**Kick-off memo: small fighting humanoid**

Our robot club wants its own entry for the table-top fighting class: a small servo-driven biped humanoid with two arms, two legs and a head. Members will run it at indoor events on a wooden ring and repair it there with hand tools. We build one a year.

**What it has to do**
- Walk, sidestep, turn on the spot, bow, take guard, punch to either side, kick and look to either side.
- Swing a joint through a quarter turn in 0.25 s. The hand must reach at least 180 mm from the shoulder.
- Kick while standing on one leg, and hold that stance within what its drives can bear for long.

**Size and mass**
- At most 420 mm tall, and 240 mm wide with the arms hanging.
- Each sole fits within 150 x 95 mm.
- At most 3 kg, ready to fight.

**Loads**
- A landing on one foot: 70 N under the ankle.
- A 10 N blow across the tip of a hand. A joint may give way, but nothing may break.
- Every joint takes the full stall torque of its own drive.
- Falls from standing, on the front and on the back.

**Power and service**
- 6 V supply, a quarter of an hour on one charge.
- The battery is changed between bouts without tools.
- One switch, reached from outside, stops all drives.
- Replacement drives must be available from a hobby shop.

**Cost**
Aim for 4,000 euros for bought parts, material and outside work. Members' hours are free. Processes and suppliers are open.

---

## Twenty axes, and no fewer

A foot that is to be placed anywhere, kept flat and turned needs six axes. Five-axis legs without hip yaw would save two servos, but the robot would have to scrub its soles round to turn. With three axes in each arm, one at the waist and one at the neck, the count is 20.

The speed target settles the drive. A standard 6 V hobby servo turns at 460°/s and stalls at 1.3 N m. Unloaded, a quarter turn takes 90/460 = 0.20 s. A further 2:1 reduction would double the torque but take 0.39 s. So every joint is driven straight from a servo horn, and one servo type covers all the spares but those for the hip rolls. I assume 0.65 N m as lasting torque.

The hip rolls have a stronger servo of the same standard size, the Hitec HS-7955TG. It stalls at 2.35 N m and turns at 400°/s, so a quarter turn takes 90/400 = 0.23 s unloaded. I assume 1 N m as its lasting torque.

## Choices that shape the robot

| Question | Chosen | Alternative | Why it loses |
|---|---|---|---|
| Frame | Milled ABS, mostly 6 mm plates | Injection moulding | Over forty ABS shapes, one robot a year: the tools alone break the 4,000 euros |
| | | Milled aluminium, same sections | 2.6 times the weight: an estimated 0.7 kg of frame becomes 1.8 kg, and the robot passes 3 kg |
| | | 2 mm bent sheet | Cannot hold a 3.5 mm bearing or a 2.5 mm horn pocket without added bosses |
| Joint support | Fork: horn one side, bearing the other | Horn alone | A 70 N landing, 21.8 mm from the plate's middle, tilts the output with 1.5 N m |
| Hip yaw | Separate 25 x 32 x 4 bearing | Servo's own output | It would carry the leg's weight and, with the hip roll at stall, 2.35 N m of tilt |

## Forks built round the servo case

The horn arm lies in a 2.5 mm pocket in the far face of a 6 mm plate, which leaves 3.5 mm under it. On the other side, an acetal tray replaces the servo's bottom cover and carries a 7.95 mm journal. It floats in an 8 x 12 x 3.5 bearing, so only the horn side locates the fork. The cheeks stand 37.6 mm apart, 49.6 mm over their outsides. Thirteen joints work this way; the two shoulder rolls have an overload-slipping horn in place of the arm. The ankle roll has its second bearing on a steel stud at the heel.

## Hips as close as the waist allows

On one leg, the hip roll servo carries the whole weight times its distance from the middle. The waist fork needs 24.9 mm to each side; then come a 3 mm wall and 10.15 mm of yaw-servo pocket. That puts the hip axes at 38 mm.

The yaw bearing is pressed onto the hip block on the bench and slips into the pelvis by hand. A screwed ring clamps its outer race. At stall, the tilt is 2.35 N m over 30.4 mm, or 77 N on ring and shoulder.

In the thigh, the servos lie end to end with 4 mm between them, which gives 64 mm from hip to knee. Their facing lugs are cut short and clamped by a common bar.

## What each axis has to hold

The mass estimate is 2.2 kg, or 21.6 N.

| Axis | Range, ° | Demand | Against 0.65 lasting, 1.3 stall |
|---|---|---|---|
| Neck | ±80 | Turns the head only, about 0.03 kg within 31 mm of the axis: under 0.02 N m | Holds |
| Shoulder pitch | ±90 | Level arm, about 0.2 kg at 100 mm: 0.2 N m | Holds |
| Shoulder roll | -10 to 160 | Same, 0.2 N m | Holds |
| Elbow | ±90 | 10 N x 132 mm = 1.32 N m | Just gives way |
| Waist | -30 to 60 | About 1.1 kg at 60 mm, bowed 60°: 0.56 N m | Holds with the arms hanging; with them raised, about 0.8 N m, over lasting |
| Hip yaw | ±30 | Turns the leg; the bearing carries it | Not shown: work out the torque to turn on one foot |
| Hip roll | -15 to 60 | 21.6 N x 38 mm = 0.82 N m | Over lasting for the common servo; the stronger one holds, with 1 lasting, 2.35 stall |
| Hip pitch, knee | -45 to 90, 0 to 120 | One leg, knee bent 40°: 21.6 N x 22 mm = 0.47 N m | Holds up to about 55° of bend, then over lasting |
| Ankle pitch, roll | -30 to 60, ±35 | Weight off the axis | Holds up to 30 mm |

## Pieces and how they are made

| Pieces | Material | Process | What it asks of the shape |
|---|---|---|---|
| Limb frames, cheeks, pelvis, chest, covers | ABS | Milled from plate | Inside radii mostly 2.4 or 1.25 mm; edge holes centred in 6 mm |
| Hip blocks, neck, head cap | ABS | Milled | Same |
| Servo rear covers | Acetal | Milled | Tray from one side, journal from the other |
| Eyes | Acrylic | Milled | Straight outline |
| Jaw | PA12 | Powder printed | Flares on all sides; looser horn pocket |
| Chest floor and deck, clamp rings, saver plates | Aluminium 5052-H32 | Laser cut, anodised | Flat, 3.04 or 1.52 mm |
| Lug bars | ABS | Laser cut | Flat, 2 mm |
| Heel studs | Stainless 303 | Turned | Round |
| Two boards | FR4 | Etched, four layers | Flat |

Servos, horns, bearings, battery, receiver, gyro and connectors are bought.

## Power that can be cut

Five NiMH cells give 6 V and 1.5 Ah, so a quarter of an hour allows 6 A on average. All servos at stall would draw 18 x 2 + 2 x 4 = 44 A, with 4 A assumed for each hip roll, and plugs and main wires are chosen for that. The contacts in a hip roll's lead bear 3 A for long, so its resetting fuse is of 1.85 A and opens in a long stall; standing on one leg takes 0.82/2.35 x 4 = 1.4 A. A 20 A fuse protects the pack. The switch, a 60 °C thermostat on the pack and an undervoltage supervisor act in series on two MOSFETs, so each can stop every drive. The boards' fuses, MOSFETs and supervisor aren't in the model yet.

## Leads across moving hips

The ankles' leads run in 9 mm conduits from the knees to the waist, with loops behind the hips for the legs' spread. Couplers on the yaw servos let a leg be unplugged. Extension leads go round the right side into the chest, in a loop for the waist. All controller sockets face forward, behind a hinged chest cover.

## Falls

Four solid guards on the back cover stand 4 mm proud of its skin and rest on the chest sides. Their faces total about 200 mm². An estimated 860 N gives 4 MPa. In front, a rib across the chest cover bears on the bulkhead.

## Assembly and service

1. Fit rear covers, bearings, dowels and inserts; centre the servos.
2. Screw the yaw servos into the pelvis. Build column and chest with the controller, then set the waist cheeks in the pelvis.
3. Close the forks within each leg and arm, horn side first.
4. Fit hip blocks, legs, arms and head; the hip roll and shoulder forks close here.
5. Add the power board and back cover, plug the leads from the front, hang the chest cover, and connect the battery last.

The battery hatch has thumb screws.

## Check against the brief

| Target | Verdict |
|---|---|
| 420 mm tall, 240 mm wide | Met: 381 and about 211 mm |
| Sole 150 x 95 mm | Met: 132 x 85.5 mm |
| 3 kg | 2.2 kg estimated; to be weighed |
| Movements | Axes provided; gaits to be tested |
| Quarter turn in 0.25 s | 0.20 s unloaded, 0.23 s at the hip rolls; to be tested under load |
| 180 mm reach | Met: about 200 mm |
| One-legged stance within lasting torque | Met by the sum: 0.82 N m upright, against an assumed 1 N m at the hip rolls; the common servo would be 0.82 - 0.65 = 0.17 N m short. That costs a second type of spare, more current and 77 N on the clamp ring. Lasting torque to be tested |
| 70 N landing | Open until you answer the question below. Hip roll gives way: up to 2.7 N m against 2.35 N m stall; so does a knee bent 40°, at 1.5 N m; strength to be tested |
| 10 N blow | With the arm straight, the shoulder roll yields first, at about 6.6 N; the elbow alone yields at 9.8 N; strength to be tested |
| Stall torque at every joint | To be tested; the shoulder rolls' horns must not slip below 1.3 N m |
| Falls | To be tested |
| Quarter of an hour at 6 V | To be tested |
| Battery change without tools | Met: two thumb screws and a hand-pulled plug |
| Repair with hand tools | Not shown: servos and plates are screwed on, but changing a pressed bearing has to be tried |
| One outside switch | Reach met: the rocker stands up to 2.6 mm out of the back cover. Stop to be tested once its circuit is drawn |
| Hobby-shop drives | Not shown: check that a shop stocks the HS-5945MG and the HS-7955TG, and that the latter takes the same rear cover and horn. 13 servos get another bottom cover, four of these a shortened lug, and leads and plugs are changed by hand |
| 4,000 euros | Not costed: price parts and outside work before release; only two servo types and no moulds serve it |

Weak spots still open:
- A 70 N landing on one foot puts up to 70 N x 38 mm = 2.7 N m on the hip roll and back-drives its servo. More than 19 mm to the side of the ankle axis, it back-drives the ankle roll too. With the knee bent 40°, 70 N x 22 mm = 1.5 N m back-drives the knee as well.
- Shoulder pitch and neck hang on the servo's own output bearings. The shoulder roll at stall tilts the former with 1.3 N m: work out whether they bear it, or add a bearing.
- The controller must keep limbs clear of each other, and the hips from toeing in together by more than 8° each.
- On concrete, the ends of the chest vents may yield in a fall: shorten them, unless you confirm wooden floors only.

Even the stronger hip roll servos give way in a 70 N landing, as does a well-bent knee. Do you accept this, as you do for a blow on the hand, provided nothing breaks? If not, the hip rolls need at least 2.7 N m and the knees, at 40° of bend, 1.6 N m.

design.py (build123d, millimetres) builds the pieces and their assembly, and ends with product, the parts list, where each made piece names the folder of its shop programs. Its other words: bodies: what moves as one, the first standing still; joins: how the copies of a body hold; joints: a tree, each at 0 in the pose drawn; cables: drawn only; order: each copy with the way it comes from, and how far; show: about six seconds of the product at work; yearly: how many are made in a year; spec: the ratings, loads, sizes and flows of such a product; drives: what moves each axis; tools: tool points with their payload; balances: it walks, flies, swims or balances. Part 1 of 4:

FILE: design.py
"""A fighting biped of twenty standard servos in a frame of milled ABS.

x is the robot's left, y its back, z up. Limb pieces are drawn for the left side, round the axis of their joint.
"""
import math
from collections import defaultdict
from functools import cache

from build123d import *


# ---------------------------------------------------------------- skeleton
HIP_X = 38
SOLE_T = 6
ROLL_Z = 16.2  # ankle roll axis over the floor
ANKLE, SHIN, THIGH, HIP_DROP = 28.8, 65, 64, 45  # from each leg axis to the next above it
HIP_Z = ROLL_Z + ANKLE + SHIN + THIGH + HIP_DROP
WAIST_Z, CHEST_Z = 254, 290
SHOULDER_X, SHOULDER_UP = 82.5, 32  # roll axis, from the middle of the chest's lower edge
ELBOW = (-3, -64.5)  # from the shoulder roll axis, across and along the upper arm
ARM_BEND = 9
ARM_SPREAD = {1: 13.5, -1: 9}  # the stance: upper arms from plumb, left and right
FOREARM_SPREAD = {1: -1, -1: -2.5}
ARM_SWING = 4  # forward

# ---------------------------------------------------------------- standard servo: z from its bottom along the output, x along the case
CASE_L, CASE_W, CASE_R, CASE_MID = 40, 20, 2, 10
COVER_T, LUG_Z, LUG_T, CASE_TOP, GEAR_TOP, BOSS_TOP, SPLINE_TOP = 5, 26.4, 2.5, 33.4, 36.4, 37, 41
LUG_TOP = LUG_Z + LUG_T
LUG_SPAN, LUG_W, LUG_HOLE, LUG_PITCH = 53.5, 18.5, 4.3, (48, 10)
TOP_SEAM, SEAM = 23, 0.4
GUSSET = (6, 1.4, 3)  # the rib on each lug: length, thickness, height
CASE_SCREW_PITCH, CASE_SCREW_Z, CASE_SCREW_L = (35, 15), 1.8, 30
SPLINE_D, SPLINE_ROOT, SPLINE_TEETH = 6, 5.4, 24
LEAD_Z, LEAD_NOTCH = 7, (4, 6)  # the outlet's height; width and depth of the notch that passes the outlet with the lead bent along the case
SERVO_GAP = THIGH - 2 * (CASE_MID + CASE_L / 2)  # between the two cases of a thigh
STUB_BAR = (SERVO_GAP - 0.4, 18, 2)

# ---------------------------------------------------------------- one joint: horn plate on the output, idler plate on a journal behind the case
PLATE, RIB, WALL = 6, 16, 13.5  # plate thickness; a servo frame's thickness and half width
HORN_FACE, IDLE_FACE = 37.2, -0.4
MID, FORK = (HORN_FACE + IDLE_FACE) / 2, (HORN_FACE - IDLE_FACE) / 2
OUTER = FORK + PLATE
HORN_T, HUB_R, HORN_TIP, HORN_TIP_R, HORN_HOLES = 2.5, 4.2, 19, 2.8, (9, 13, 17)
HORN_TOP = HORN_FACE + PLATE
HORN_Z, HORN_SCREW_Z = HORN_TOP - HORN_T, HORN_TOP - 0.8
TIE_SINK = 0.3  # of the heads of an arm's two tie screws, whose tips stand out as far
DISC_R, DISC_PCR = 9.5, 7  # round horn
SAVER_R, SAVER_TAB, SAVER_HOLES, SAVER_ANGLE = 9.2, (19.2, 16.4, 1), (12.2, 3.7), 165
BEARING_BORE, BEARING_D, BEARING_W, BEARING_SHOULDER = 8, 12, 3.5, 10.8  # ball bearing MR128ZZ
JOURNAL_D, FLOAT = 7.95, 0.3  # it slides in the bearing, so that only the horn side locates a fork
TRAY_WALL, CASE_LIP = 1.5, 0.8  # wall and floor of a rear cover; the case's lip that enters it
COLLAR_D, COLLAR_T, SHANK_D, SHANK_L, STUD_THREAD, LEAD_IN = 9, 0.8, 5, 7.6, 6.5, 0.3  # the heel's pivot stud
DOWEL_D, DOWEL_L, DOWEL_OUT = 2.5, 8, 2.5  # ISO 2338: pressed into one piece, it stands out and slips into the other
DOWEL_SEAT, DOWEL_HOLE = 2.47, 2.55  # the one reamed, the other drilled
PLAY, SNUG, LOOSE = 0.15, 0.1, 0.3  # round a case; round a horn or tongue; where a piece is printed or laser-cut
TIGHT, BREAK = 0.08, 0.5  # of a bearing in ABS; edge chamfer
INSERT_D, INSERT_L = 4, 3  # M3 heat-set insert, where the plastic is too thin for a thread or is often opened
CORNER, FINE = 2.4, 1.25  # inside radii that the cutters leave
CHEEK_R, SWEEP = 9, 20.5  # a cheek's round end; the room that a frame's end turns in
THIN, THICK = 1.52, 3.04  # aluminium sheet
PITCH = {1.6: 0.35, 2: 0.4, 3: 0.5}
CLEARANCE = {1.6: 1.8, 2: 2.4, 3: 3.4}

# ---------------------------------------------------------------- leg
SOLE_IN, SOLE_OUT, TOE, HEEL = -31.5, 54, -72, 60
POST, POST_T, HEEL_POST_T, SOLE_RECESS, GUSSET_SLOT = 7.2, 7.5, 8, 2.5, 2
YOKE_HALF, ANKLE_HORN_ANGLE, ANKLE_LOW = 12, 30, -26.6
ANKLE_SWEEPS = ((SWEEP, RIB / 2 + 0.5), (19.3, 11), (18.2, 13.4), (16.3, FORK))  # radius and reach of the room for the shin's end, lug, lug screws and gear cover
TIE_NOTCH = (9.8, 20.4)  # in the yoke's web, for the pitch horn's outer tie screw: across, and its floor under the axis
HORN_GRIP = 0.02  # a side: the roll horn is pressed into its pocket, which is milled to the horn as measured
HORN_PIN, HORN_PIN_SEAT = (2, 3, 3), 1.97  # ISO 2342 M2 x 6 in the roll horn's outer hole: diameter, thread and plain shank; its reamed seat
KNEE_FRONT, KNEE_BACK, KNEE_LOW, KNEE_LIP, TONGUE_TOP = -30, 22.5, -34.7, -11.5, -26.5
KNEE_GROOVE = (-22, 5, 4.8)  # for the ankle leads: place, width, depth
THIGH_RIDGE = (-18, -26)
SHIELD_LOW, SHIELD_SCREW_Z = -28.5, -24.5
HIP_BACK_LOW, HIP_BACK_SCREW_Z, HIP_BACK_DOWEL_Z = -30.5, -23, -27.4
BLOCK_TOP, YAW_DISC_R, COLUMN_RELIEF = 14, 14.7, 0.7
YAW_BORE, YAW_D, YAW_W, YAW_SHOULDERS = 25, 32, 4, (26.6, 30.4)  # ball bearing 6705ZZ of the hip yaw; what bears on its inner and its outer ring
YAW_SLIP, YAW_CLAMP = 0.05, 0.1  # its outer ring slips into the pelvis by hand, and stands so far out of its seat for the clamp ring

# ---------------------------------------------------------------- pelvis and waist, from the waist axis
YAW_Z = HIP_Z + BLOCK_TOP + PLATE - WAIST_Z  # the top of the hip blocks' hubs and of their bearings
SHELF_LOW, SHELF_TOP, SHELF_OUT, SHELF_FRONT, SHELF_BACK = YAW_Z + 0.6, 3, 52.3, -20.3, 40.5
HOUSING_R, HOUSING_LOW, HOUSING_TOP = 18.3, YAW_Z - YAW_W + YAW_CLAMP, YAW_Z + 3  # the round under each shelf, which holds the yaw bearing
RING_Z, RING_X, RING_Y, RING_LOBE = YAW_Z - YAW_W - THIN, 12.7, (-14.5, 18), 4.2  # the clamp ring's underside; its four screws from the yaw axis, and the lobes round them
LEDGE_TOP, LEDGE_FRONT, BAR_FRONT = -8.4, 9.5, 32
TAIL_Y, TAIL_T, BUMPER_Y, BUMPER_TOP = 51, 4, 59, -3
COLUMN_R, COLUMN_FRONT, COLUMN_BACK = 20.2, -25.5, 24  # its lower end is round about the waist axis, and clears the hip blocks by 1.5
WAIST_HORN_ANGLE = 55
TIE_HOLE, CHEEK_TIE, BAR_TIES_X, BAR_TIE_Z = 2.6, (19.5, 8.5), (0, -44), 0  # for the cable ties of the legs' loom: in each waist cheek, and in the pelvis's back
RECEIVER, COUPLER, COUPLER_Y = (40, 10, 15), (18, 28, 7.6), -2
COUPLER_Z = YAW_Z + HORN_FACE

# ---------------------------------------------------------------- chest, from the middle of its lower edge
CHEST_IN, CHEST_OUT, CHEST_H, CHEST_FRONT, CHEST_BACK = 38, 51, 45.5, -33.5, 42
FLOOR_Z, FLOOR_HALF, LOOM_Y, LOOM_W = -1, 46.7, 2.5, 13
FLOOR_TIE = [(-35.5, -4.2), (-35.5, 6.2)]  # holes for the tie that holds the loom where it comes in
GROMMET_AT, GROMMET = (-21.7, 4), (6.4, 9.5, 11.5, 1.5)  # bore, groove, lips and their thickness
FLOOR_TOP, DECK = FLOOR_Z + THICK, CHEST_H + THIN
TONGUE_HALF = 12.5
BULKHEAD_FRONT = CHEST_FRONT + 2
BULKHEAD_BACK = BULKHEAD_FRONT + PLATE
COVER_RIM, COVER_CROWN, BAND_HALF, BAND_RISE = CHEST_FRONT - 1, CHEST_FRONT - 6.5, 13, 2.5
COVER_RIB = (17.5, 30)  # from and to: a rib across the cover's inside, between the two rows of leads, takes a fall on the front to the bulkhead's sides
VENT_H, GROOVE_Z = 1.7, 41.2
SIDE_VENTS = (24.4, 16.4, (37.4, 33.7, 14.6, 10.9))  # middle, length, heights
BAND_VENTS = (0, 19.2, (39, 35.4, 15.8, 11.3))
HINGE, KNUCKLE_H, PIN_D, PIN_HOLE = (CHEST_FRONT, CHEST_H + 1.8), 3.6, 1.5, 1.55
HINGE_RELIEF = (13, 1.2)  # lets the cover swing up past the fixed knuckles
BACK_T, BACK_WALL, BACK_END_T, BACK_SCREW_X = 13, 2, 5, 47.2
GUARD_IN, GUARD_H, GUARD_GAP = 44, 4, 6.4  # the back cover's guards stand over the chest sides, above and below the gap for each screw
BATTERY, BATTERY_PLAY, BATTERY_FRONT = (85, 29, 17), 0.7, TONGUE_HALF + 0.2
BAY_TOP = FLOOR_TOP + BATTERY[2] + BATTERY_PLAY
HATCH_T, HATCH_SCREW_Z = 3, 9
PAD, PAD_AT, PAD_SEAT = (14, 6, 2.4), (28, 5.4), 1.3  # foam pads behind and above the battery, squeezed to 1.6
EYE_TIE, EYE_TIE_ANGLE, EYE_TIE_SPAN = (-26, 34), 140, 4.8  # where the eye lead is tied to the deck

# ---------------------------------------------------------------- boards and plugs, by x and z in the chest
BOARD_T, BOARD_HOLE, PIN_PITCH = 1.6, 2.2, 2.54
CONTROLLER, CONTROLLER_Z, CONTROLLER_HOLES, BOARD_FRONT = (74, 33), 24, (68.6, 26.4), BULKHEAD_BACK + 6
BOARD_BACK = BOARD_FRONT + BOARD_T
PLUG_GRIP = 0.02
# All the controller's sockets are on its front, behind the hinged cover: a row of JST EH, and under it one JST PHD for each leg coupler.
EH_PITCH, EH_W, EH_H, EH_MATED = 2.5, 3.8, 6, 8.1
PHD_PITCH, PHD_SIZE, PHD_MATED = 2, (19.9, 5, 6.5), 8.8
PH_PITCH, PH_W, PH_H, PH_MATED, PH_PINS_OFF = 2, 4.5, 6, 8, 0.55  # JST PH; its pins stand so far off the shroud's middle
DATA_AT, DATA_WAYS = (23, 23.7), 6  # the socket for programming and data, between the two rows, in the bulkhead's window
SOCKET_Z, SOCKET_PITCH, LEG_SOCKET_X, LEG_SOCKET_Z = 32, 5, 20, 16
FEED_X, FEED_Z, FEED_HOLE = 12.15, (25.5, 31), 2.4  # minus and plus; the pair runs back between the neck servo and the left shoulder's
SOCKETS = {**{name: FEED_X - 5.65 - SOCKET_PITCH * k for k, name in enumerate(
    ("gyro", "neck", "receiver", "waist", "right shoulder pitch", "eyes", "right shoulder roll", "right elbow"))},
    **{name: FEED_X + 5.65 + SOCKET_PITCH * k for k, name in enumerate(("left shoulder pitch", "left shoulder roll", "left elbow"))}}
LEG_LEADS = ("ankle roll", "ankle pitch", "knee", "hip pitch", "hip yaw", "hip roll")  # the ways of a coupler, from the inside out
# The power board lies on the chest's back, and its parts look backward. The mouths of its XT60PW sockets look left (feed) and down (battery).
POWER_BOARD, POWER_Z, POWER_HOLES = (87, 25), 34.2, (81.2, 13.6)
XT60, XT60_PITCH, XT60_BODY, XT60_PINS, XT60_HOLE, XT60_NOSE, XT60_GRIP, XT60_CUPS = (15.5, 8.2), 7.2, 14.2, 16.35, 2.7, 7.7, 8, 4.5
FEED_MOUTH, BATTERY_MOUTH = (-11.5, 29.6), (27, 26)
FEED_NOTCH, NOTCH_R = (4.5, 14.5, 34), 1  # from, to and top: the feed pair passes the board here
FUSE_X, FUSE_Z, FUSE_L, FUSE_AMPS = -0.5, 42, 16, 20
SWITCH, SWITCH_AT, SWITCH_PINS = (6.9, 12.7, 9.5), (-34.3, 33.5), 4.7
THERMOSTAT, THERMOSTAT_PAD_T = (5.4, 13.5, 2.4), 0.8
THERMOSTAT_AT = ((BATTERY[2] - BATTERY[0]) / 2, 22)  # under the right shoulder's servo, by x and y; foam tape presses it on the crown of the battery's end cell
THERMOSTAT_SOCKET_AT = (-FEED_X, 41.5)  # on the power board's inner face, behind the gap between two servos

# ---------------------------------------------------------------- neck and head
NECK_BASE_T, NECK_COLLAR_T, NECK_R = 5.5, 4.7, 20.7
NECK_Z = CHEST_Z + DECK - LUG_Z + HORN_FACE
JAW_ROWS = ((0, 16.8, 15.5), (9.5, 18, 16.7), (14.3, 20.3, 19))  # height, half width, half depth
JAW_H, CAP_H, CAP_ROOF = JAW_ROWS[-1][0], 8, 2
EYE_X, EYE_IN, EYE_OUT, EYE_H, EYE_Y, EYE_DEPTH, LED_D = 16.7, 0.9, 24.2, 10.5, -14, 9, 5

# ---------------------------------------------------------------- arm
SHOULDER_ROOT, HUB_TOP, HUB_LOW, RECESS = CHEST_OUT + 0.5 - SHOULDER_X, 12, -16.6, 1.5
HUB_SCREW_Z, HUB_DOWEL_Z = 9.2, (-13.8, 4.6)
ARM_HALF, ARM_TOP, ELBOW_TOP, ELBOW_SCREW_Z = 13.3, 17.5, -37.4, -41
BAR_IN, BAR_OUT, BAR_END = 5.4, 11.8, -109
PADDLE_TOP, PADDLE_TIP, PADDLE_FLOOR = -84, -137, 2

X, Y, Z = Vector(1, 0, 0), Vector(0, 1, 0), Vector(0, 0, 1)
UP, DOWN = (Align.CENTER, Align.CENTER, Align.MIN), (Align.CENTER, Align.CENTER, Align.MAX)
CUT = Mode.SUBTRACT


# ================================================================ planes and features that many pieces share
def front(y):
    """Sketch plane (x, z) at depth y; it extrudes forward."""
    return Plane.XZ.offset(-y)


def side(x):
    """Sketch plane (y, z) at x; it extrudes to the robot's left."""
    return Plane.YZ.offset(x)


def level(z):
    return Plane.XY.offset(z)


def seat(at, out, along, height=MID):
    """A servo's or horn's own frame, with the point `height` up its output axis lying at `at`."""
    return Plane(Vector(at) - out * height, x_dir=along, z_dir=out)


def heads(out, *points):
    """Screw places: the faces that the heads bear on, looking toward the driver."""
    return [Plane(point, z_dir=out) for point in points]


def on(frame, z, points, way=1):
    return heads(frame.z_dir * way, *[frame.from_local_coords((x, y, z)) for x, y in points])


def slant(a, b, angle):
    return a * math.cos(math.radians(angle)) + b * math.sin(math.radians(angle))


def grid(pitch, x=0):
    return sorted({(x + i * pitch[0] / 2, j * pitch[1] / 2) for i in (-1, 1) for j in (-1, 1)})


def belt(*wheels):
    """The outline that a belt takes, anticlockwise round wheels (x, y, r): r < 0 bends inward, r = 0 is a sharp corner."""
    pairs = list(zip(wheels, wheels[1:] + wheels[:1]))
    ways = [math.atan2(b[1] - a[1], b[0] - a[0]) + math.asin((a[2] - b[2]) / math.dist(a[:2], b[:2])) for a, b in pairs]
    edges = []

    def touch(wheel, way):
        return wheel[0] + wheel[2] * math.sin(way), wheel[1] - wheel[2] * math.cos(way)

    for (a, b), come, go in zip(pairs, ways, ways[1:] + ways[:1]):
        edges.append(Edge.make_line(touch(a, come), touch(b, come)))
        if b[2]:
            turn = (go - come) % math.copysign(math.tau, b[2])
            edges.append(Edge.make_three_point_arc(touch(b, come), touch(b, come + turn / 2), touch(b, go)))
    return Face(Wire(edges))


def block(x0, x1, y0, y1, z0, z1, r=0, mode=Mode.ADD):
    """A box between these faces, its upright edges rounded to r."""
    with BuildSketch(level(z0)) as plan:
        with Locations(((x0 + x1) / 2, (y0 + y1) / 2)):
            RectangleRounded(abs(x1 - x0), y1 - y0, r) if r else Rectangle(abs(x1 - x0), y1 - y0)
    extrude(plan.sketch, z1 - z0, mode=mode)


def rim(part, way):
    """The edges of the outermost flat faces that look this way."""
    axis = Axis((0, 0, 0), way)
    return ShapeList(e for f in part.faces().filter_by(axis).group_by(axis)[-1] for e in f.edges())


def break_edges(part, *ways):
    for way in ways:
        chamfer(rim(part, way), BREAK)


def bore(places, d, depth, under=0):
    with Locations(*[p.offset(-under).location for p in places]):
        Cylinder(d / 2, depth, align=DOWN, mode=CUT)


def drilled(places, d, depth, under=0):
    """Blind holes that end in the drill's point."""
    bore(places, d, depth, under)
    with Locations(*[p.offset(-under - depth).location for p in places]):
        Cone(0, d / 2, 0.3 * d, align=DOWN, mode=CUT)


def tapped(places, d, depth, under=0, blind=False):
    """Threads that begin `under` below the heads; a blind one has its drilled end and point."""
    bore(places, d, depth, under)
    if blind:
        drilled(places, d - PITCH[d], 3 * PITCH[d], under + depth)


def dowel_seats(places):
    """A dowel's place lies in the joint's face, and looks toward the piece that slips on."""
    drilled(places, DOWEL_SEAT, DOWEL_L - DOWEL_OUT + 0.7)


def dowel_holes(places):
    bore([p.offset(PLATE) for p in places], DOWEL_HOLE, PLATE)


def clearance(places, d, depth, under=0):
    bore(places, CLEARANCE[d], depth, under)


def countersunk(places, d, depth, sunk=0):
    """Seats for ISO 10642 heads, 2.24 d across, which lie `sunk` under the face."""
    clearance(places, d, depth)
    with Locations(*[p.offset(sunk).location for p in places]):
        Cone(d / 2, 1.12 * d + sunk, 0.62 * d + sunk, align=DOWN, mode=CUT)


NEAR, FAR = grid(LUG_PITCH, CASE_MID)[:2], grid(LUG_PITCH, CASE_MID)[2:]
CASE_SCREWS = grid(CASE_SCREW_PITCH, CASE_MID)
DISC_HOLES = grid((DISC_PCR * math.sqrt(2),) * 2)
INNER_HOLE, MIDDLE_HOLE, OUTER_HOLE = ([(r, 0)] for r in HORN_HOLES)
SAVER_SCREWS = grid((0, 2 * SAVER_HOLES[1]), SAVER_HOLES[0])


def over_lugs(servo, holes=NEAR + FAR):
    return on(servo, LUG_TOP, holes)


def under_lugs(servo):
    return on(servo, LUG_Z, NEAR + FAR, -1)


def servo_pocket(servo, z0, z1, length=CASE_L, notch=False):
    """Room for a standard servo case, or for its lugs; the notch passes the lead."""
    with BuildSketch(servo.offset(z0)) as pocket:
        with Locations((CASE_MID, 0)):
            RectangleRounded(length + 2 * PLAY, CASE_W + 2 * PLAY, CORNER)
        if notch:
            with Locations((CASE_MID - CASE_L / 2, 0)):
                SlotOverall(2 * LEAD_NOTCH[1], LEAD_NOTCH[0])
    extrude(pocket.sketch, z1 - z0, mode=CUT)


def gusset_slots(servo):
    """Room for the two gussets, in a seat that the lugs' upper faces lie on."""
    with BuildSketch(servo.offset(LUG_TOP)) as slot:
        with Locations((CASE_MID, 0)):
            SlotOverall(CASE_L + 2 * (GUSSET[0] + 2 * PLAY), 2 * FINE)
    extrude(slot.sketch, GUSSET[2] + PLAY, mode=CUT)


def tray_outline(less=0):
    """The inside of a servo's bottom cover, between the bosses of its four screws."""
    x, y = CASE_L / 2 - TRAY_WALL - CORNER, CASE_W / 2 - TRAY_WALL - CORNER
    quarter = [(x, 1.4, CORNER - less), (CASE_SCREW_PITCH[0] / 2, CASE_SCREW_PITCH[1] / 2, -2.2 - TRAY_WALL - less), (x - 4.7, y, CORNER - less)]
    half = quarter + [(-a, b, r) for a, b, r in reversed(quarter)]
    return belt(*[(CASE_MID + s * a, s * b, r) for s in (1, -1) for a, b, r in half])


def arm_outline(more=0):
    return belt((0, 0, HUB_R + more), (HORN_TIP, 0, HORN_TIP_R + more))


def hub_hole(horn, play=SNUG):
    bore([horn.offset(HORN_TOP)], 2 * (HUB_R + play), PLATE)


def arm_pocket(horn):
    """The horn arm lies flush in the plate's far face and keys it."""
    extrude(horn.offset(HORN_Z) * arm_outline(SNUG), HORN_T, mode=CUT)
    hub_hole(horn)


def disc_pocket(horn, depth=HORN_T, play=SNUG):
    bore([horn.offset(HORN_Z + depth)], 2 * (DISC_R + play), depth)
    hub_hole(horn, play)


def arm_ties(horn):
    return on(horn, HORN_FACE + TIE_SINK, INNER_HOLE + OUTER_HOLE, -1)


def arm_tie_seats(horn):
    countersunk(arm_ties(horn), 2, PLATE - HORN_T - TIE_SINK, TIE_SINK)


def disc_ties(horn):
    return on(horn, HORN_FACE, DISC_HOLES, -1)


def bearing_seat(face, through=True):
    """Press seat for an MR128, with a shoulder under its outer ring alone."""
    bore([face], BEARING_D - TIGHT, BEARING_W)
    bore([face], BEARING_SHOULDER, PLATE if through else BEARING_W + 1)


def mirrored(left):
    with BuildPart() as right:
        add(mirror(left, Plane.YZ, mode=Mode.PRIVATE))
    return right.part


# ================================================================ where servos, horns and screws sit, each in the frame of its link
O = (0, 0, 0)
ANKLE_ROLL_SERVO = seat((0, -YOKE_HALF, 0), Y, X, HORN_Z)
ANKLE_ROLL_HORN = seat((0, -YOKE_HALF, -ANKLE), Y, slant(X, Z, ANKLE_HORN_ANGLE), HORN_Z)
ANKLE_ROLL_TIE, ANKLE_ROLL_PIN = on(ANKLE_ROLL_HORN, HORN_Z + 2 * YOKE_HALF, MIDDLE_HOLE), on(ANKLE_ROLL_HORN, HORN_TOP, OUTER_HOLE)
POST_FACE, HEEL_POST = ANKLE_ROLL_SERVO.origin.Y + LUG_TOP, YOKE_HALF + FLOAT + COLLAR_T
HEEL_STUD, HEEL_BACK = Plane((0, HEEL_POST, 0), z_dir=Y), Plane((0, HEEL_POST + HEEL_POST_T, 0), z_dir=Y)
HEEL_BEARING = Plane((0, YOKE_HALF, -ANKLE), z_dir=Y)
ANKLE_SERVO, ANKLE_HORN = seat((0, 0, -SHIN), X, Z), seat(O, X, -Z)
ANKLE_SCREWS = heads(-X, (-OUTER, -7.5, -22.5), (-OUTER, 7.5, -22.5))
KNEE_SERVO, KNEE_HORN = seat((0, 0, -THIGH), X, Z), seat(O, X, -Z)
KNEE_SCREWS = heads(-X, (-OUTER, -11.5, -23), (-OUTER, 4, -23.8), (-OUTER, 17.4, -29.4))
SHIN_SCREWS = heads(Z, (-4, 0, -SWEEP), (4, 0, -SWEEP))
HIP_SERVO, HIP_HORN = seat(O, X, -Z), seat((0, 0, -HIP_DROP), X, Z)
STUB_HOLES = grid((0, LUG_PITCH[1]))
STUB_BARS = [Plane((s * RIB / 2 + lug, 0, -THIGH / 2), x_dir=Z, z_dir=X * s) for s, lug in ((1, LUG_T), (-1, 0))]  # over the cut lugs, and on the inner side
HIP_ROLL_SERVO, HIP_ROLL_HORN = seat(O, -Y, -X), seat(O, -Y, -Z)
HIP_CHEEK_SCREWS = heads(-X, (-OUTER, -14.6, SHIELD_SCREW_Z), (-OUTER, -6.8, SHIELD_SCREW_Z))
HIP_BACK_SCREWS = heads(Y, *[(s * (FORK + PLATE / 2), OUTER, HIP_BACK_SCREW_Z) for s in (1, -1)])
HIP_BACK_DOWELS = heads(Y, *[(s * (FORK + PLATE / 2), FORK, HIP_BACK_DOWEL_Z) for s in (1, -1)])
YAW_HORN = seat((0, 0, BLOCK_TOP + PLATE), -Z, Y, HORN_FACE)
YAW_SERVOS = {s: seat((s * HIP_X, 0, YAW_Z), -Z, Y, HORN_FACE) for s in (1, -1)}
RING_HOLES = [(s * RING_X, y) for s in (1, -1) for y in RING_Y]
RING_SEATS = {s: Plane((s * HIP_X, 0, RING_Z)) for s in (1, -1)}
WAIST_SERVO, WAIST_HORN = seat(O, X, Z), seat(O, X, slant(Y, Z, WAIST_HORN_ANGLE))
WAIST_SCREWS = {s: heads(-Z, *[(s * (FORK + PLATE / 2), y, SHELF_LOW) for y in (13.5, 27)]) for s in (1, -1)}
WAIST_DOWELS = {s: heads(-Z, *[(s * (FORK + PLATE / 2), y, LEDGE_TOP) for y in (18, 22.5)]) for s in (1, -1)}
TAIL_SCREWS = heads(Y, *[(x, TAIL_Y + TAIL_T, (SHELF_LOW + BUMPER_TOP) / 2) for x in (-15, 15)])
COLUMN_SCREWS = [(x, y) for x in (-7, 7) for y in (-20, 19.5)]
PITCH_SERVO = seat((CHEST_OUT + 0.5, 0, SHOULDER_UP), X, Y, HORN_FACE)
PITCH_HORN = seat((SHOULDER_ROOT, 0, 0), X, Y, HORN_FACE)
FLOOR_SCREWS = [(42, -23), (42, -9.5)]
DECK_SCREWS = [(46, -25.4), (46, 38.5)]
BULKHEAD_SCREWS = {s: heads(X * s, *[(s * CHEST_OUT, BULKHEAD_FRONT + PLATE / 2, z) for z in (16, 30)]) for s in (1, -1)}
BACK_INSERTS = heads(Y, *[(BACK_SCREW_X, CHEST_BACK, z) for z in (HATCH_SCREW_Z, SHOULDER_UP)])
HATCH_SCREWS = heads(Y, *[(s * BACK_SCREW_X, CHEST_BACK + HATCH_T, HATCH_SCREW_Z) for s in (1, -1)])
BACK_SCREWS = heads(Y, *[(s * BACK_SCREW_X, CHEST_BACK + BACK_END_T, SHOULDER_UP) for s in (1, -1)])
COVER_SCREWS = heads(-Y, *[(x, COVER_RIM + 0.5, 4.8) for x in (-35, 0, 35)])
CONTROLLER_SEAT = Plane((0, BOARD_BACK, CONTROLLER_Z), x_dir=X, z_dir=-Y)
CONTROLLER_SCREWS = on(CONTROLLER_SEAT, 0, grid(CONTROLLER_HOLES), -1)
POWER_SEAT = Plane((0, CHEST_BACK, POWER_Z), x_dir=-X, z_dir=Y)
POWER_SCREWS = on(POWER_SEAT, BOARD_T, grid(POWER_HOLES))
XT60_Y = CHEST_BACK + BOARD_T + XT60[1] / 2
FEED_SOCKET = Plane((FEED_MOUTH[0], XT60_Y, FEED_MOUTH[1]), x_dir=-Z, z_dir=X)
BATTERY_SOCKET = Plane((BATTERY_MOUTH[0], XT60_Y, BATTERY_MOUTH[1]), x_dir=-X, z_dir=-Z)
THERMOSTAT_SOCKET = Plane((THERMOSTAT_SOCKET_AT[0], CHEST_BACK, THERMOSTAT_SOCKET_AT[1]), x_dir=X, z_dir=-Y)
THERMOSTAT_SEAT = Plane((*THERMOSTAT_AT, FLOOR_TOP + BATTERY[2]))
GYRO_SCREWS = heads(Z, *[(32, y, FLOOR_TOP + 1.5) for y in (-11, 9)])
NECK_SERVO, NECK_HORN = seat((0, 0, DECK), Z, Y, LUG_Z), seat(O, Z, Y, HORN_FACE)
NECK_SCREWS = on(NECK_SERVO, LUG_Z - THIN, NEAR + FAR, -1)
NECK_INSERTS = on(NECK_SERVO, LUG_Z + NECK_BASE_T, NEAR + FAR, -1)
CAP_SCREWS = heads(Z, (-13.5, 11, JAW_H + CAP_H - 2.5), (13.5, 11, JAW_H + CAP_H - 2.5))
EYE_SCREWS = [(4.5, 0), (11, 0)]
SHOULDER_SERVO, SAVER = seat(O, -Y, -Z), seat(O, -Y, slant(X, Z, SAVER_ANGLE))
HUB_SCREWS = {s: heads(Y * s, *[(SHOULDER_ROOT + PLATE / 2, s * (OUTER - RECESS), z) for z in (-HUB_SCREW_Z, HUB_SCREW_Z)]) for s in (1, -1)}
HUB_DOWELS = {s: heads(Y * s, *[(SHOULDER_ROOT + PLATE / 2, s * FORK, z) for z in HUB_DOWEL_Z]) for s in (1, -1)}
ELBOW_SERVO, ELBOW_HORN = seat(O, -Y, -Z), seat((ELBOW[0], 0, ELBOW[1]), -Y, slant(Z, X, ARM_BEND))
ELBOW_SCREWS = heads(Y, *[(s * 9.7, OUTER, ELBOW_SCREW_Z) for s in (1, -1)])
ELBOW_DOWELS = heads(Y, *[(s * 5.3, FORK, ELBOW_SCREW_Z) for s in (1, -1)])
PADDLE_SCREWS = heads(-X, *[(BAR_IN - PADDLE_FLOOR, 0, z) for z in (-91, -103)])


# ================================================================ bought units
def spline_outline():
    return Face(Wire.make_polygon([slant(X, Y, 180 * k / SPLINE_TEETH) * (SPLINE_ROOT if k % 2 else SPLINE_D) / 2 for k in range(2 * SPLINE_TEETH)]))


def servo_case(stock=False, far_lug=LUG_SPAN / 2):
    """Without `stock` the bottom cover is off, and the case's lip, amplifier board and motor end stand out. The far lug reaches so far from the middle."""
    x0, x1 = CASE_MID - CASE_L / 2, CASE_MID + CASE_L / 2
    with BuildPart() as case:
        block(x0, x1, -CASE_W / 2, CASE_W / 2, 0 if stock else COVER_T, CASE_TOP, CASE_R)
        chamfer(rim(case, Z), 0.6)
        if stock:
            chamfer(rim(case, -Z), 0.6)
            corner_notches()
        else:
            extrude(level(COVER_T - CASE_LIP) * tray_outline(0.05), CASE_LIP)
            extrude(level(TRAY_WALL + 0.5) * tray_outline(0.8), COVER_T - TRAY_WALL - 0.5)
        for z in (COVER_T, TOP_SEAM)[not stock:]:  # the seams of bottom cover, middle case and gear case
            with BuildSketch(level(z - SEAM / 2)):
                with Locations((CASE_MID, 0)):
                    Rectangle(CASE_L + 1, CASE_W + 1)
                    RectangleRounded(CASE_L - SEAM, CASE_W - SEAM, CASE_R, mode=CUT)
            extrude(amount=SEAM, mode=CUT)
        extrude(level(CASE_TOP) * belt((0, 0, 9.3), (21.5, -6.8, 2.5), (12.5, 0, 13), (21.5, 6.8, 2.5)), GEAR_TOP - CASE_TOP)
        chamfer(rim(case, Z), 1.2)
        with Locations((0, 0, GEAR_TOP)):
            Cylinder(5.5, BOSS_TOP - GEAR_TOP, align=UP)
        block(CASE_MID - LUG_SPAN / 2, CASE_MID + far_lug, -LUG_W / 2, LUG_W / 2, LUG_Z, LUG_TOP, 1.5)
        for way, reach, holes in ((-1, LUG_SPAN / 2, NEAR), (1, far_lug, FAR)):
            if reach == LUG_SPAN / 2:
                bore(over_lugs(Plane.XY, holes), LUG_HOLE, LUG_T)
                foot = CASE_MID + way * CASE_L / 2
                gusset = [(foot, 0, LUG_TOP), (foot + way * GUSSET[0], 0, LUG_TOP), (foot, 0, LUG_TOP + GUSSET[2])]
                extrude(Face(Wire.make_polygon(gusset)), GUSSET[1] / 2, both=True)
            else:
                bore(on(Plane.XY, LUG_TOP, grid((0, LUG_PITCH[1]), THIGH / 2)), CLEARANCE[1.6], LUG_T)
        block(x0 - 1.5, x0, -1.8, 1.8, LEAD_Z - 1.5, LEAD_Z + 1.5)
        tapped(on(Plane.XY, CASE_TOP, CASE_SCREWS), 2, CASE_TOP)
        bore([level(BOSS_TOP)], SPLINE_D + 0.06, 8)
        bore([level(BOSS_TOP - 4)], SPLINE_D + 3.1, 4)
    return case.part


def corner_notches():
    """The heads of the four case screws lie in open corners."""
    with BuildSketch() as notches:
        with Locations(*[(x + math.copysign(2, x - CASE_MID), y + math.copysign(2, y)) for x, y in CASE_SCREWS]):
            RectangleRounded(8.4, 8.4, 2.2)
    extrude(notches.sketch, CASE_SCREW_Z, mode=CUT)


def make_stock_servo():
    return servo_case(stock=True)


def make_fork_servo():
    return servo_case()


def make_thigh_servo():
    """The far lug is shortened and notched, for two screws that it shares with its neighbour."""
    return servo_case(far_lug=(CASE_L + SERVO_GAP) / 2 - 0.1)


def make_servo_output():
    with BuildPart() as output:
        with Locations((0, 0, BOSS_TOP)):
            Cylinder(SPLINE_D / 2, 4.05, align=DOWN)
        with Locations((0, 0, BOSS_TOP - 4.05)):
            Cylinder(SPLINE_D / 2 + 1.5, 3.9, align=DOWN)
        extrude(level(BOSS_TOP) * spline_outline(), SPLINE_TOP - BOSS_TOP)
        tapped([level(SPLINE_TOP)], 3, 7)
    return output.part


def horn_hub(top=HORN_TOP):
    """The hub on the 6 mm, 24-tooth servo spline, and the seat of the centre screw."""
    with Locations((0, 0, HORN_Z)):
        Cylinder(HUB_R, HORN_Z - HORN_FACE - 0.1, align=DOWN)
    extrude(level(HORN_FACE) * spline_outline(), SPLINE_TOP - HORN_FACE, mode=CUT)
    bore([level(top)], 3.2, PLATE)
    bore([level(top)], 6.1, top - HORN_SCREW_Z)


def make_horn_arm():
    with BuildPart() as horn:
        extrude(level(HORN_Z) * arm_outline(), HORN_T)
        chamfer(rim(horn, Z), 0.4)
        horn_hub()
        tapped(on(Plane.XY, HORN_TOP, [(r, 0) for r in HORN_HOLES]), 2, HORN_T)
    return horn.part


def make_round_horn():
    with BuildPart() as horn:
        with Locations((0, 0, HORN_Z)):
            Cylinder(DISC_R, HORN_T, align=UP)
        chamfer(rim(horn, Z), 0.4)
        horn_hub()
        tapped(on(Plane.XY, HORN_TOP, DISC_HOLES), 2, HORN_T)
    return horn.part


def keyhole(more=0):
    with BuildSketch() as outline:
        Circle(SAVER_R + more)
        with Locations(((SAVER_TAB[0] + more + 2) / 2, 0)):
            RectangleRounded(SAVER_TAB[0] + more - 2, SAVER_TAB[1] - 1.4 + 2 * more, CORNER - SNUG + more)
    return outline.sketch


def make_servo_saver():
    with BuildPart() as saver:
        with Locations((0, 0, HORN_Z)):
            Cylinder(SAVER_R, HORN_T + 1, align=UP)
        chamfer(rim(saver, Z), 0.8)
        with Locations((0, 0, HORN_TOP + 1)):
            Cylinder(5.6, 1, align=UP)
        chamfer(rim(saver, Z), 0.6)
        extrude(level(HORN_Z) * keyhole(), SAVER_TAB[2])
        horn_hub(HORN_TOP + 2)
        clearance(on(Plane.XY, HORN_Z + SAVER_TAB[2], SAVER_SCREWS), 3, SAVER_TAB[2])
    return saver.part


def bearing_ring(bore_d, d, width, outer):
    """One ring of a shielded ball bearing. The outer ring's shields lie in the steps of the inner one."""
    gap = 0.03 * outer
    seat_r, step, land, shield = (d if outer else bore_d) / 2, (3 * bore_d + d) / 8 + gap, (bore_d + d) / 4 + gap, 0.5 - gap
    edge = seat_r + (-0.15 if outer else 0.15)
    half = [(seat_r, 0.15), (edge, 0), (step, 0), (step, shield), (land, shield)]
    with BuildPart() as ring:
        with BuildSketch(Plane.XZ):
            with BuildLine():
                Polyline(*half, *[(r, width - z) for r, z in reversed(half)], close=True)
            make_face()
        revolve(axis=Axis.Z)
    return ring.part


def make_bearing_inner_ring():
    return bearing_ring(BEARING_BORE, BEARING_D, BEARING_W, False)


def make_bearing_outer_ring():
    return bearing_ring(BEARING_BORE, BEARING_D, BEARING_W, True)


def make_yaw_inner_ring():
    return bearing_ring(YAW_BORE, YAW_D, YAW_W, False)


def make_yaw_outer_ring():
    return bearing_ring(YAW_BORE, YAW_D, YAW_W, True)


def screw(kind, d, length):
    """A standard screw: its head's face on z = 0, its shank down."""
    head_d, head_h = {"ISO7045": (2 * d if d < 3 else 5.6, 0.8 * d), "ISO7380": (1.9 * d, 0.55 * d), "ISO4762": (1.9 * d, d),
                      "ISO10642": (2.24 * d, 0), "TAPPING": (4.2, 1.8)}[kind]
    tip = 0.12 * d
    with BuildPart() as part:
        with BuildSketch(Plane.XZ):
            with BuildLine():
                shank = [(0, head_h), (0, -length), (d / 2 - tip, -length), (d / 2, tip - length)]
                if kind == "ISO10642":
                    Polyline(*shank, (d / 2, -0.62 * d), (head_d / 2, 0), close=True)
                elif kind == "ISO4762":
                    Polyline(*shank, (d / 2, 0), (head_d / 2, 0), (head_d / 2, 0.9 * head_h), (head_d / 2 - 0.1 * d, head_h), close=True)
                else:
                    skirt, crown = (head_d / 2, head_h * (0.15 if kind == "ISO7380" else 0.42)), (0.25 * head_d, head_h)
                    Polyline(crown, *shank, (d / 2, 0), (head_d / 2, 0), skirt)
                    RadiusArc(crown, skirt, 0.45 * head_d)
            make_face()
        revolve(axis=Axis.Z)
        with BuildSketch(level(head_h)):
            if kind in ("ISO7045", "TAPPING"):
                Rectangle(0.9 * d, 0.22 * d)
                Rectangle(0.22 * d, 0.9 * d)
            else:
                RegularPolygon((0.75 if kind == "ISO4762" else 0.65) * d / 2, 6, major_radius=False)
        extrude(amount=-0.4 * d, mode=CUT)
    return part.part


def plain_pin(d, length):
    with BuildPart() as pin:
        Cylinder(d / 2, length, align=UP)
        chamfer(pin.edges().filter_by(GeomType.CIRCLE), 0.1 * d)
    return pin.part


def make_hinge_pin():
    return plain_pin(PIN_D, 24)


def make_dowel():
    return plain_pin(DOWEL_D, DOWEL_L)


def make_horn_pin():
    """ISO 2342, a slotted headless screw: its thread lies under z = 0, and its plain shank is a dowel."""
    d, threaded, shank = HORN_PIN
    with BuildPart() as pin:
        with Locations((0, 0, -threaded)):
            Cylinder(d / 2, threaded + shank, align=UP)
        chamfer(pin.edges().filter_by(GeomType.CIRCLE), 0.15 * d)
        block(-d, d, -0.15, 0.15, shank - 0.7, shank, mode=CUT)
    return pin.part


def make_heel_washer():
    with BuildPart() as washer:
        Cylinder(3.5, 0.5, align=UP)
        bore([level(0.5)], 3.2, 0.5)
    return washer.part


def make_thumb_screw():
    """M3 x 8 with a knurled head."""
    with BuildPart() as thumb:
        Cylinder(4, 6, align=UP)
        break_edges(thumb, Z)
        with PolarLocations(4.1, 18):
            Cylinder(0.4, 6, align=UP, mode=CUT)
        Cylinder(1.5, 8, align=DOWN)
        chamfer(rim(thumb, -Z), 0.35)
    return thumb.part


def make_thread_insert():
    with BuildPart() as insert:
        Cylinder(INSERT_D / 2, INSERT_L, align=DOWN)
        tapped([level(0)], 3, INSERT_L)
    return insert.part


def make_grommet():
    """Guards the waist and receiver leads in the floor plate."""
    hole, groove, flange, t = GROMMET
    with BuildPart() as grommet:
        Cylinder(groove / 2, THICK, align=UP)
        with Locations((0, 0, -t), (0, 0, THICK)):
            Cylinder(flange / 2, t, align=UP)
        bore([level(THICK + t)], hole, THICK + 2 * t)
        fillet(rim(grommet, Z) + rim(grommet, -Z), 0.7)
    return grommet.part


def make_battery_pad():
    with BuildPart() as pad:
        Box(*PAD, align=UP)
    return pad.part


def make_led():
    with BuildPart() as led:
        Cylinder(LED_D / 2, 6.1, align=UP)
        with Locations((0, 0, 6.1)):
            Sphere(LED_D / 2)
        Cylinder(2.9, 1, align=UP)
        with Locations((-1.27, 0), (1.27, 0)):
            Box(0.5, 0.5, 4, align=DOWN)
    return led.part


def make_battery():
    """Five 2/3A cells side by side in a shrink sleeve."""
    with BuildPart() as pack:
        with BuildSketch(Plane.XZ):
            with Locations((0, BATTERY[2] / 2)):
                RectangleRounded(BATTERY[0], BATTERY[2], 8)
        extrude(amount=BATTERY[1] / 2, both=True)
        chamfer(rim(pack, Y) + rim(pack, -Y), 1)
    return pack.part


def make_main_switch():
    """A miniature rocker that stands on the power board."""
    w, l, h = SWITCH
    with BuildPart() as switch:
        block(-l / 2, l / 2, -w / 2, w / 2, 0, h, FINE)
        extrude(Plane.XZ * belt((-5.5, h, 0), (5.5, h, 0), (5.5, h + 2, 0), (0, h + 2.5, 0), (-5, h + 4.5, 0)), 2.6, both=True)
    return switch.part


def make_receiver():
    with BuildPart() as receiver:
        Box(*RECEIVER)
        fillet(receiver.edges(), 1)
    return receiver.part


def make_gyro():
    """Rate gyros and accelerometer in a case with two feet."""
    with BuildPart() as gyro:
        block(-5, 5, -13, 13, 0, 1.5, 2)
        block(-5, 5, -7, 7, 1.5, 6)
        clearance(heads(Z, (0, -10, 1.5), (0, 10, 1.5)), 2, 1.5)
    return gyro.part


def shroud(length, width, height, mated=0):
    """A shrouded socket, with a slot in one wall; or, given the height of the mated pair, its plug, whose key runs in that slot."""
    x, y, floor = length / 2 - 0.6, width / 2 - 0.5 + PLUG_GRIP * bool(mated), 1.5
    with BuildPart() as housing:
        block(-length / 2, length / 2, -width / 2, width / 2, *((height, mated) if mated else (0, height)))
        block(-x, x, -y, y, floor, height, mode=Mode.ADD if mated else CUT)
        block(x - 2.5, x - 1, y, width / 2, floor, height, mode=Mode.ADD if mated else CUT)
    return housing.part


def make_servo_socket():
    """JST B3B-EH-A."""
    return shroud(4 * EH_PITCH, EH_W, EH_H)


def make_servo_plug():
    return shroud(4 * EH_PITCH, EH_W, EH_H, EH_MATED)


def make_eye_socket():
    """JST B4B-EH-A: the eyes' plug fits no socket that carries 6 V."""
    return shroud(5 * EH_PITCH, EH_W, EH_H)


def make_eye_plug():
    return shroud(5 * EH_PITCH, EH_W, EH_H, EH_MATED)


def make_leg_socket():
    """JST B18B-PHDSS."""
    return shroud(*PHD_SIZE)


def make_leg_plug():
    return shroud(*PHD_SIZE, PHD_MATED)


def ph_shroud(ways, mated=0):
    return shroud((ways + 1) * PH_PITCH - 0.1, PH_W, PH_H, mated)


def make_data_socket():
    """JST B6B-PH-K: takes the programmer's lead, and a serial lead on the same pins."""
    return ph_shroud(DATA_WAYS)


def make_thermostat_socket():
    """JST B2B-PH-K."""
    return ph_shroud(2)


def make_thermostat_plug():
    return ph_shroud(2, PH_MATED)


def make_thermostat():
    """A bimetal switch in a flat case, as battery packs have them."""
    with BuildPart() as thermostat:
        Box(*THERMOSTAT, align=UP)
        fillet(thermostat.edges(), 0.5)
    return thermostat.part


def make_thermostat_pad():
    with BuildPart() as pad:
        Box(*THERMOSTAT[:2], THERMOSTAT_PAD_T, align=DOWN)
    return pad.part


def make_lead_coupler():
    """Six keyed three-pin plugs and their extension sockets in one block."""
    with BuildPart() as coupler:
        Box(*COUPLER, align=UP)
        with Locations(*[((k - 2) * 2.8, 0, COUPLER[2]) for k in range(5)]):
            Box(0.4, COUPLER[1], 0.6, align=DOWN, mode=CUT)
    return coupler.part


def xt60_outline(less=0):
    """Two bevelled corners, at the minus pole, key it."""
    x, y, bevel = XT60[0] / 2 - less, XT60[1] / 2 - less, 2.6 - 0.6 * less
    return belt((-x, -y, 0), (x - bevel, -y, 0), (x, bevel - y, 0), (x, y - bevel, 0), (x - bevel, y, 0), (-x, y, 0))


def make_power_socket():
    """XT60PW-M, from its mouth back to the pins that go down into the board."""
    with BuildPart() as socket:
        extrude(level(-XT60_BODY) * xt60_outline(), XT60_BODY)
        extrude(level(-XT60_NOSE) * xt60_outline(0.9), XT60_NOSE, mode=CUT)
        for x, _ in grid((XT60_PITCH, 0)):
            block(x - 1.3, x + 1.3, -XT60[1] / 2, 1.3, -XT60_PINS - 1.85, -XT60_BODY)
    return socket.part


def make_power_plug():
    """XT60 cable plug, with its sleeved solder cups."""
    with BuildPart() as plug:
        extrude(xt60_outline(), XT60_GRIP)
        extrude(level(-XT60_NOSE) * xt60_outline(0.9 - PLUG_GRIP), XT60_NOSE)
        with Locations(*[(x, y, XT60_GRIP) for x, y in grid((XT60_PITCH, 0))]):
            Cylinder(2.4, XT60_CUPS, align=UP)
    return plug.part


# ================================================================ idler parts
def make_rear_cover():
    """Stands in for a servo's bottom cover: a tray like it, over board and motor end, with the joint's second journal on its outside."""
    with BuildPart() as cover:
        block(CASE_MID - CASE_L / 2, CASE_MID + CASE_L / 2, -CASE_W / 2, CASE_W / 2, 0, COVER_T, CASE_R)
        corner_notches()
        break_edges(cover, -Z)
        extrude(level(TRAY_WALL) * tray_outline(), COVER_T - TRAY_WALL, mode=CUT)
        chamfer([e for f in cover.faces().filter_by(Axis.Z).group_by(Axis.Z)[-1] for w in f.inner_wires() for e in w.edges()], 0.3)
        Cylinder(JOURNAL_D / 2, BEARING_W - IDLE_FACE, align=DOWN)
        break_edges(cover, -Z)
        bore(on(Plane.XY, COVER_T, CASE_SCREWS), 2.2, COVER_T)
    return cover.part

def make_pivot_stud():
    """The heel's pivot: journal, collar and a plain shank, which is pressed into the post and drawn home by a screw from behind."""
    end, journal, shank = -COLLAR_T - FLOAT - BEARING_W, JOURNAL_D / 2, (SHANK_D + TIGHT) / 2
    with BuildPart() as stud:
        with BuildSketch(Plane.XZ):
            Polygon((0, end), (journal - LEAD_IN, end), (journal, end + LEAD_IN), (journal, -COLLAR_T), (COLLAR_D / 2, -COLLAR_T), (COLLAR_D / 2, 0),
                    (shank, 0), (shank, SHANK_L - LEAD_IN), (shank - LEAD_IN, SHANK_L), (0, SHANK_L), align=None)
        revolve(axis=Axis.Z)
        tapped([level(SHANK_L)], 3, STUD_THREAD, blind=True)
    return stud.part


def inner_face(x=0, z=0):
    """Where the bearing goes into a cheek on the inner side of a leg."""
    return Plane((x - FORK, 0, z), z_dir=X)


def back_face(x=0, z=0):
    return Plane((x, FORK, z), z_dir=-Y)


# ================================================================ leg
@cache
def make_left_sole():
    top = SOLE_T - ROLL_Z
    with BuildPart() as sole:
        with BuildSketch(level(-ROLL_Z)):
            add(belt((SOLE_IN + 14, TOE + 14, 14), (SOLE_OUT - 14, TOE + 14, 14), (SOLE_OUT - 8, HEEL - 8, 8), (10, HEEL - 14, 14), (SOLE_IN + 14, 5, 14)))
        extrude(amount=SOLE_T)
        fillet(rim(sole, Z), 1.5)
        block(-OUTER - 1, OUTER + 1, -YOKE_HALF - 1, HEEL_POST, top - SOLE_RECESS, top, 3.5, CUT)  # the ankle yoke rocks into it
        for way in (-1, 1):
            face = CASE_MID + way * (CASE_L / 2 + PLAY)
            block(face, face + way * POST, POST_FACE, POST_FACE + POST_T, top, LUG_W / 2, 1)
        block(SOLE_IN, SOLE_OUT, POST_FACE, POST_FACE + GUSSET[2] + PLAY, -GUSSET_SLOT / 2, GUSSET_SLOT / 2, mode=CUT)  # for the lugs' gussets
        block(-8, 8, HEEL_POST, HEEL_POST + HEEL_POST_T, top, 6, 1)  # second pivot of the ankle roll
        tapped(under_lugs(ANKLE_ROLL_SERVO), 3, POST_T, LUG_T)
        bore([HEEL_BACK], SHANK_D, HEEL_POST_T)
    return sole.part


def make_right_sole():
    return mirrored(make_left_sole())


def ankle_cheek_outline(low):
    return belt((0, 0, CHEEK_R), (4 - YOKE_HALF, -16, 4), (-YOKE_HALF, low, 0), (YOKE_HALF, low, 0), (YOKE_HALF - 4, -16, 4))


@cache
def make_left_ankle_yoke():
    with BuildPart() as yoke:
        with BuildSketch(front(YOKE_HALF)):
            add(belt((0, -ANKLE, 9), (OUTER - 2, ANKLE_LOW + 2, 2), (OUTER, CHEEK_R, 0), (FORK, CHEEK_R, 0), (FORK - 3.5, -11.3, -3.5),
                     (-4, 1, -20), (-FORK, -19, 0), (-FORK, ANKLE_LOW - 2, 0)))
        extrude(amount=2 * YOKE_HALF)
        with BuildSketch(side(-OUTER)):
            add(ankle_cheek_outline(-45))
        extrude(amount=2 * OUTER, mode=Mode.INTERSECT)
        for r, reach in ANKLE_SWEEPS:
            bore([side(reach)], 2 * r, FORK + reach)
        bore(heads(X, (FORK, 0, TIE_NOTCH[0] / 2 - TIE_NOTCH[1])), TIE_NOTCH[0], FORK)
        arm_pocket(ANKLE_HORN)
        chamfer([e for f in yoke.faces().filter_by(Axis.X).group_by(Axis.X)[-1] for w in f.inner_wires() for e in w.edges()], BREAK)
        sunk = ANKLE_ROLL_HORN.offset(HORN_TOP)
        extrude(sunk * arm_outline(-HORN_GRIP), -HORN_T, mode=CUT)
        bore([sunk.offset(1.2)], 6.4, 1.2)
        drilled(heads(-Y, ANKLE_ROLL_PIN[0].origin), HORN_PIN_SEAT, HORN_PIN[2] + 0.7)
        bearing_seat(HEEL_BEARING, through=False)
        chamfer([e for f in yoke.faces().filter_by(Axis.Y).group_by(Axis.Y)[-1] for w in f.inner_wires() for e in w.edges()], BREAK)
        arm_tie_seats(ANKLE_HORN)
        countersunk(ANKLE_ROLL_TIE, 2, 2 * YOKE_HALF)
        tapped(ANKLE_SCREWS, 3, 7, PLATE, blind=True)
    return yoke.part


def make_right_ankle_yoke():
    return mirrored(make_left_ankle_yoke())


def make_ankle_cheek():
    with BuildPart() as cheek:
        with BuildSketch(side(-OUTER)):
            add(ankle_cheek_outline(ANKLE_LOW))
        extrude(amount=PLATE)
        bearing_seat(inner_face())
        break_edges(cheek, X, -X)
        clearance(ANKLE_SCREWS, 3, PLATE)
    return cheek.part


def frame_end(z, way):
    """Two wheels that round a servo frame's end inside the room of its fork."""
    return (way * 4.5, z + way * 9.5, WALL - 4.5), (-way * 4.5, z + way * 9.5, WALL - 4.5)


def make_shin_frame():
    with BuildPart() as shin:
        with BuildSketch(side(-RIB / 2)):
            add(belt(*frame_end(-SHIN, -1), (WALL - 5, TONGUE_TOP - 5, 5), (5 - WALL, TONGUE_TOP - 5, 5)))
        extrude(amount=RIB)
        servo_pocket(ANKLE_SERVO, LUG_Z - RIB, LUG_Z, notch=True)
        break_edges(shin, X, -X)
        tapped(over_lugs(ANKLE_SERVO), 3, RIB, LUG_T)
        tapped(SHIN_SCREWS, 3, 9, -SWEEP - TONGUE_TOP)
    return shin.part


def knee_outline():
    return belt((0, 0, CHEEK_R), (KNEE_FRONT + 2, -28.5, 2), (KNEE_FRONT + 3, KNEE_LOW + 3, 3), (KNEE_BACK - 3, KNEE_LOW + 3, 3), (KNEE_BACK - 4, -27, 4))


@cache
def make_left_knee_yoke():
    with BuildPart() as yoke:
        with BuildSketch(side(-FORK)):
            add(knee_outline())
        extrude(amount=FORK + OUTER)
        fillet(rim(yoke, X), 2)
        with BuildSketch(side(-FORK)):  # the thigh's room, from straight to folded
            add(belt((0, 0, SWEEP), (-4, 12 - SWEEP, 12), (7, -SWEEP, 0), (33, -SWEEP - 26 * math.tan(math.radians(30)), 0), (33, SWEEP + 5, 0)))
            with Locations((-20, KNEE_LIP + 15)):
                Rectangle(40, 30)
        extrude(amount=2 * FORK, mode=CUT)
        with BuildSketch(side(-FORK)):  # mortise for the shin frame and its servo's lug
            with Locations((0, TONGUE_TOP - 10)):
                RectangleRounded(2 * (WALL + SNUG), 20, 5)
        extrude(amount=FORK + 13.4, mode=CUT)
        y, width, depth = KNEE_GROOVE
        block(-FORK, depth - FORK, y - width / 2, y + width / 2, KNEE_LOW, 0, mode=CUT)
        arm_pocket(KNEE_HORN)
        chamfer([e for f in yoke.faces().filter_by(Axis.X).group_by(Axis.X)[-1] for w in f.inner_wires() for e in w.edges()], BREAK)
        arm_tie_seats(KNEE_HORN)
        countersunk(SHIN_SCREWS, 3, 8)
        tapped(KNEE_SCREWS, 3, 7, PLATE, blind=True)
    return yoke.part


def make_right_knee_yoke():
    return mirrored(make_left_knee_yoke())


@cache
def make_left_knee_cheek():
    with BuildPart() as cheek:
        with BuildSketch(side(-OUTER)):
            add(knee_outline())
        extrude(amount=PLATE)
        fillet(rim(cheek, -X), 1.5)
        bearing_seat(inner_face())
        break_edges(cheek, X)
        clearance(KNEE_SCREWS, 3, PLATE)
    return cheek.part


def make_right_knee_cheek():
    return mirrored(make_left_knee_cheek())


def make_thigh_frame():
    with BuildPart() as thigh:
        with BuildSketch(side(-RIB / 2)):
            add(belt(*frame_end(0, 1), (*THIGH_RIDGE, 0), *frame_end(-THIGH, -1)))
        extrude(amount=RIB)
        for servo in (HIP_SERVO, KNEE_SERVO):
            servo_pocket(servo, LUG_Z - RIB, LUG_Z, notch=True)
        break_edges(thigh, X, -X)
        tapped(over_lugs(HIP_SERVO, NEAR) + over_lugs(KNEE_SERVO, NEAR), 3, RIB, LUG_T)
        tapped([p for s in (1, -1) for p in heads(X * s, *[(s * RIB / 2, y, -THIGH / 2) for _, y in STUB_HOLES])], 1.6, 6.1, blind=True)
    return thigh.part


def make_stub_bar():
    """Lies between the two cases of a thigh, on each side of the rib; the outer one clamps their cut lugs."""
    with BuildPart() as bar:
        block(-STUB_BAR[0] / 2, STUB_BAR[0] / 2, -STUB_BAR[1] / 2, STUB_BAR[1] / 2, 0, STUB_BAR[2], 0.5)
        clearance(on(Plane.XY, STUB_BAR[2], STUB_HOLES), 1.6, STUB_BAR[2])
    return bar.part


def shield_outline(low=SHIELD_LOW):
    flank = [(-OUTER + 2, -20, 2), (-OUTER, low, 0), (-FORK + 2, low, 0), (-8, low - 5.5, -8)]
    return belt((0, -0.5, 9.5), *flank, *[(-x, z, r) for x, z, r in reversed(flank)])


def hip_cheek_outline(fore, top):
    return belt((0, -HIP_DROP, CHEEK_R), (FORK, HIP_BACK_LOW, 0), (FORK, top, 0), (fore, top, 0), (fore, SHIELD_LOW, 0))


@cache
def make_left_hip_yoke():
    with BuildPart() as yoke:
        with BuildSketch(side(FORK)):
            add(hip_cheek_outline(-OUTER, 0))
        extrude(amount=PLATE)
        with BuildSketch(front(FORK)):  # the cheek's top runs on with the shield's flank
            add(shield_outline())
            with Locations((FORK + PLATE / 2, SHIELD_LOW - 15)):
                Rectangle(PLATE, 30)
        extrude(amount=FORK + OUTER, mode=Mode.INTERSECT)
        with BuildSketch(front(-FORK)):
            add(shield_outline())
        extrude(amount=PLATE)
        block(-FORK, PLATE - FORK, -FORK, -3.3, SHIELD_SCREW_Z - 3.3, SHIELD_SCREW_Z + 3.5)  # lug for the inner cheek
        arm_pocket(HIP_ROLL_HORN)
        arm_pocket(HIP_HORN)
        chamfer([e for axis, way in ((Axis.Y, 0), (Axis.X, -1)) for f in yoke.faces().filter_by(axis).group_by(axis)[way] for w in f.inner_wires() for e in w.edges()], BREAK)
        arm_tie_seats(HIP_ROLL_HORN)
        arm_tie_seats(HIP_HORN)
        tapped(HIP_CHEEK_SCREWS, 3, PLATE, PLATE)
        tapped(HIP_BACK_SCREWS[:1], 3, 7, PLATE, blind=True)
        dowel_seats(HIP_BACK_DOWELS[:1])
    return yoke.part


def make_right_hip_yoke():
    return mirrored(make_left_hip_yoke())
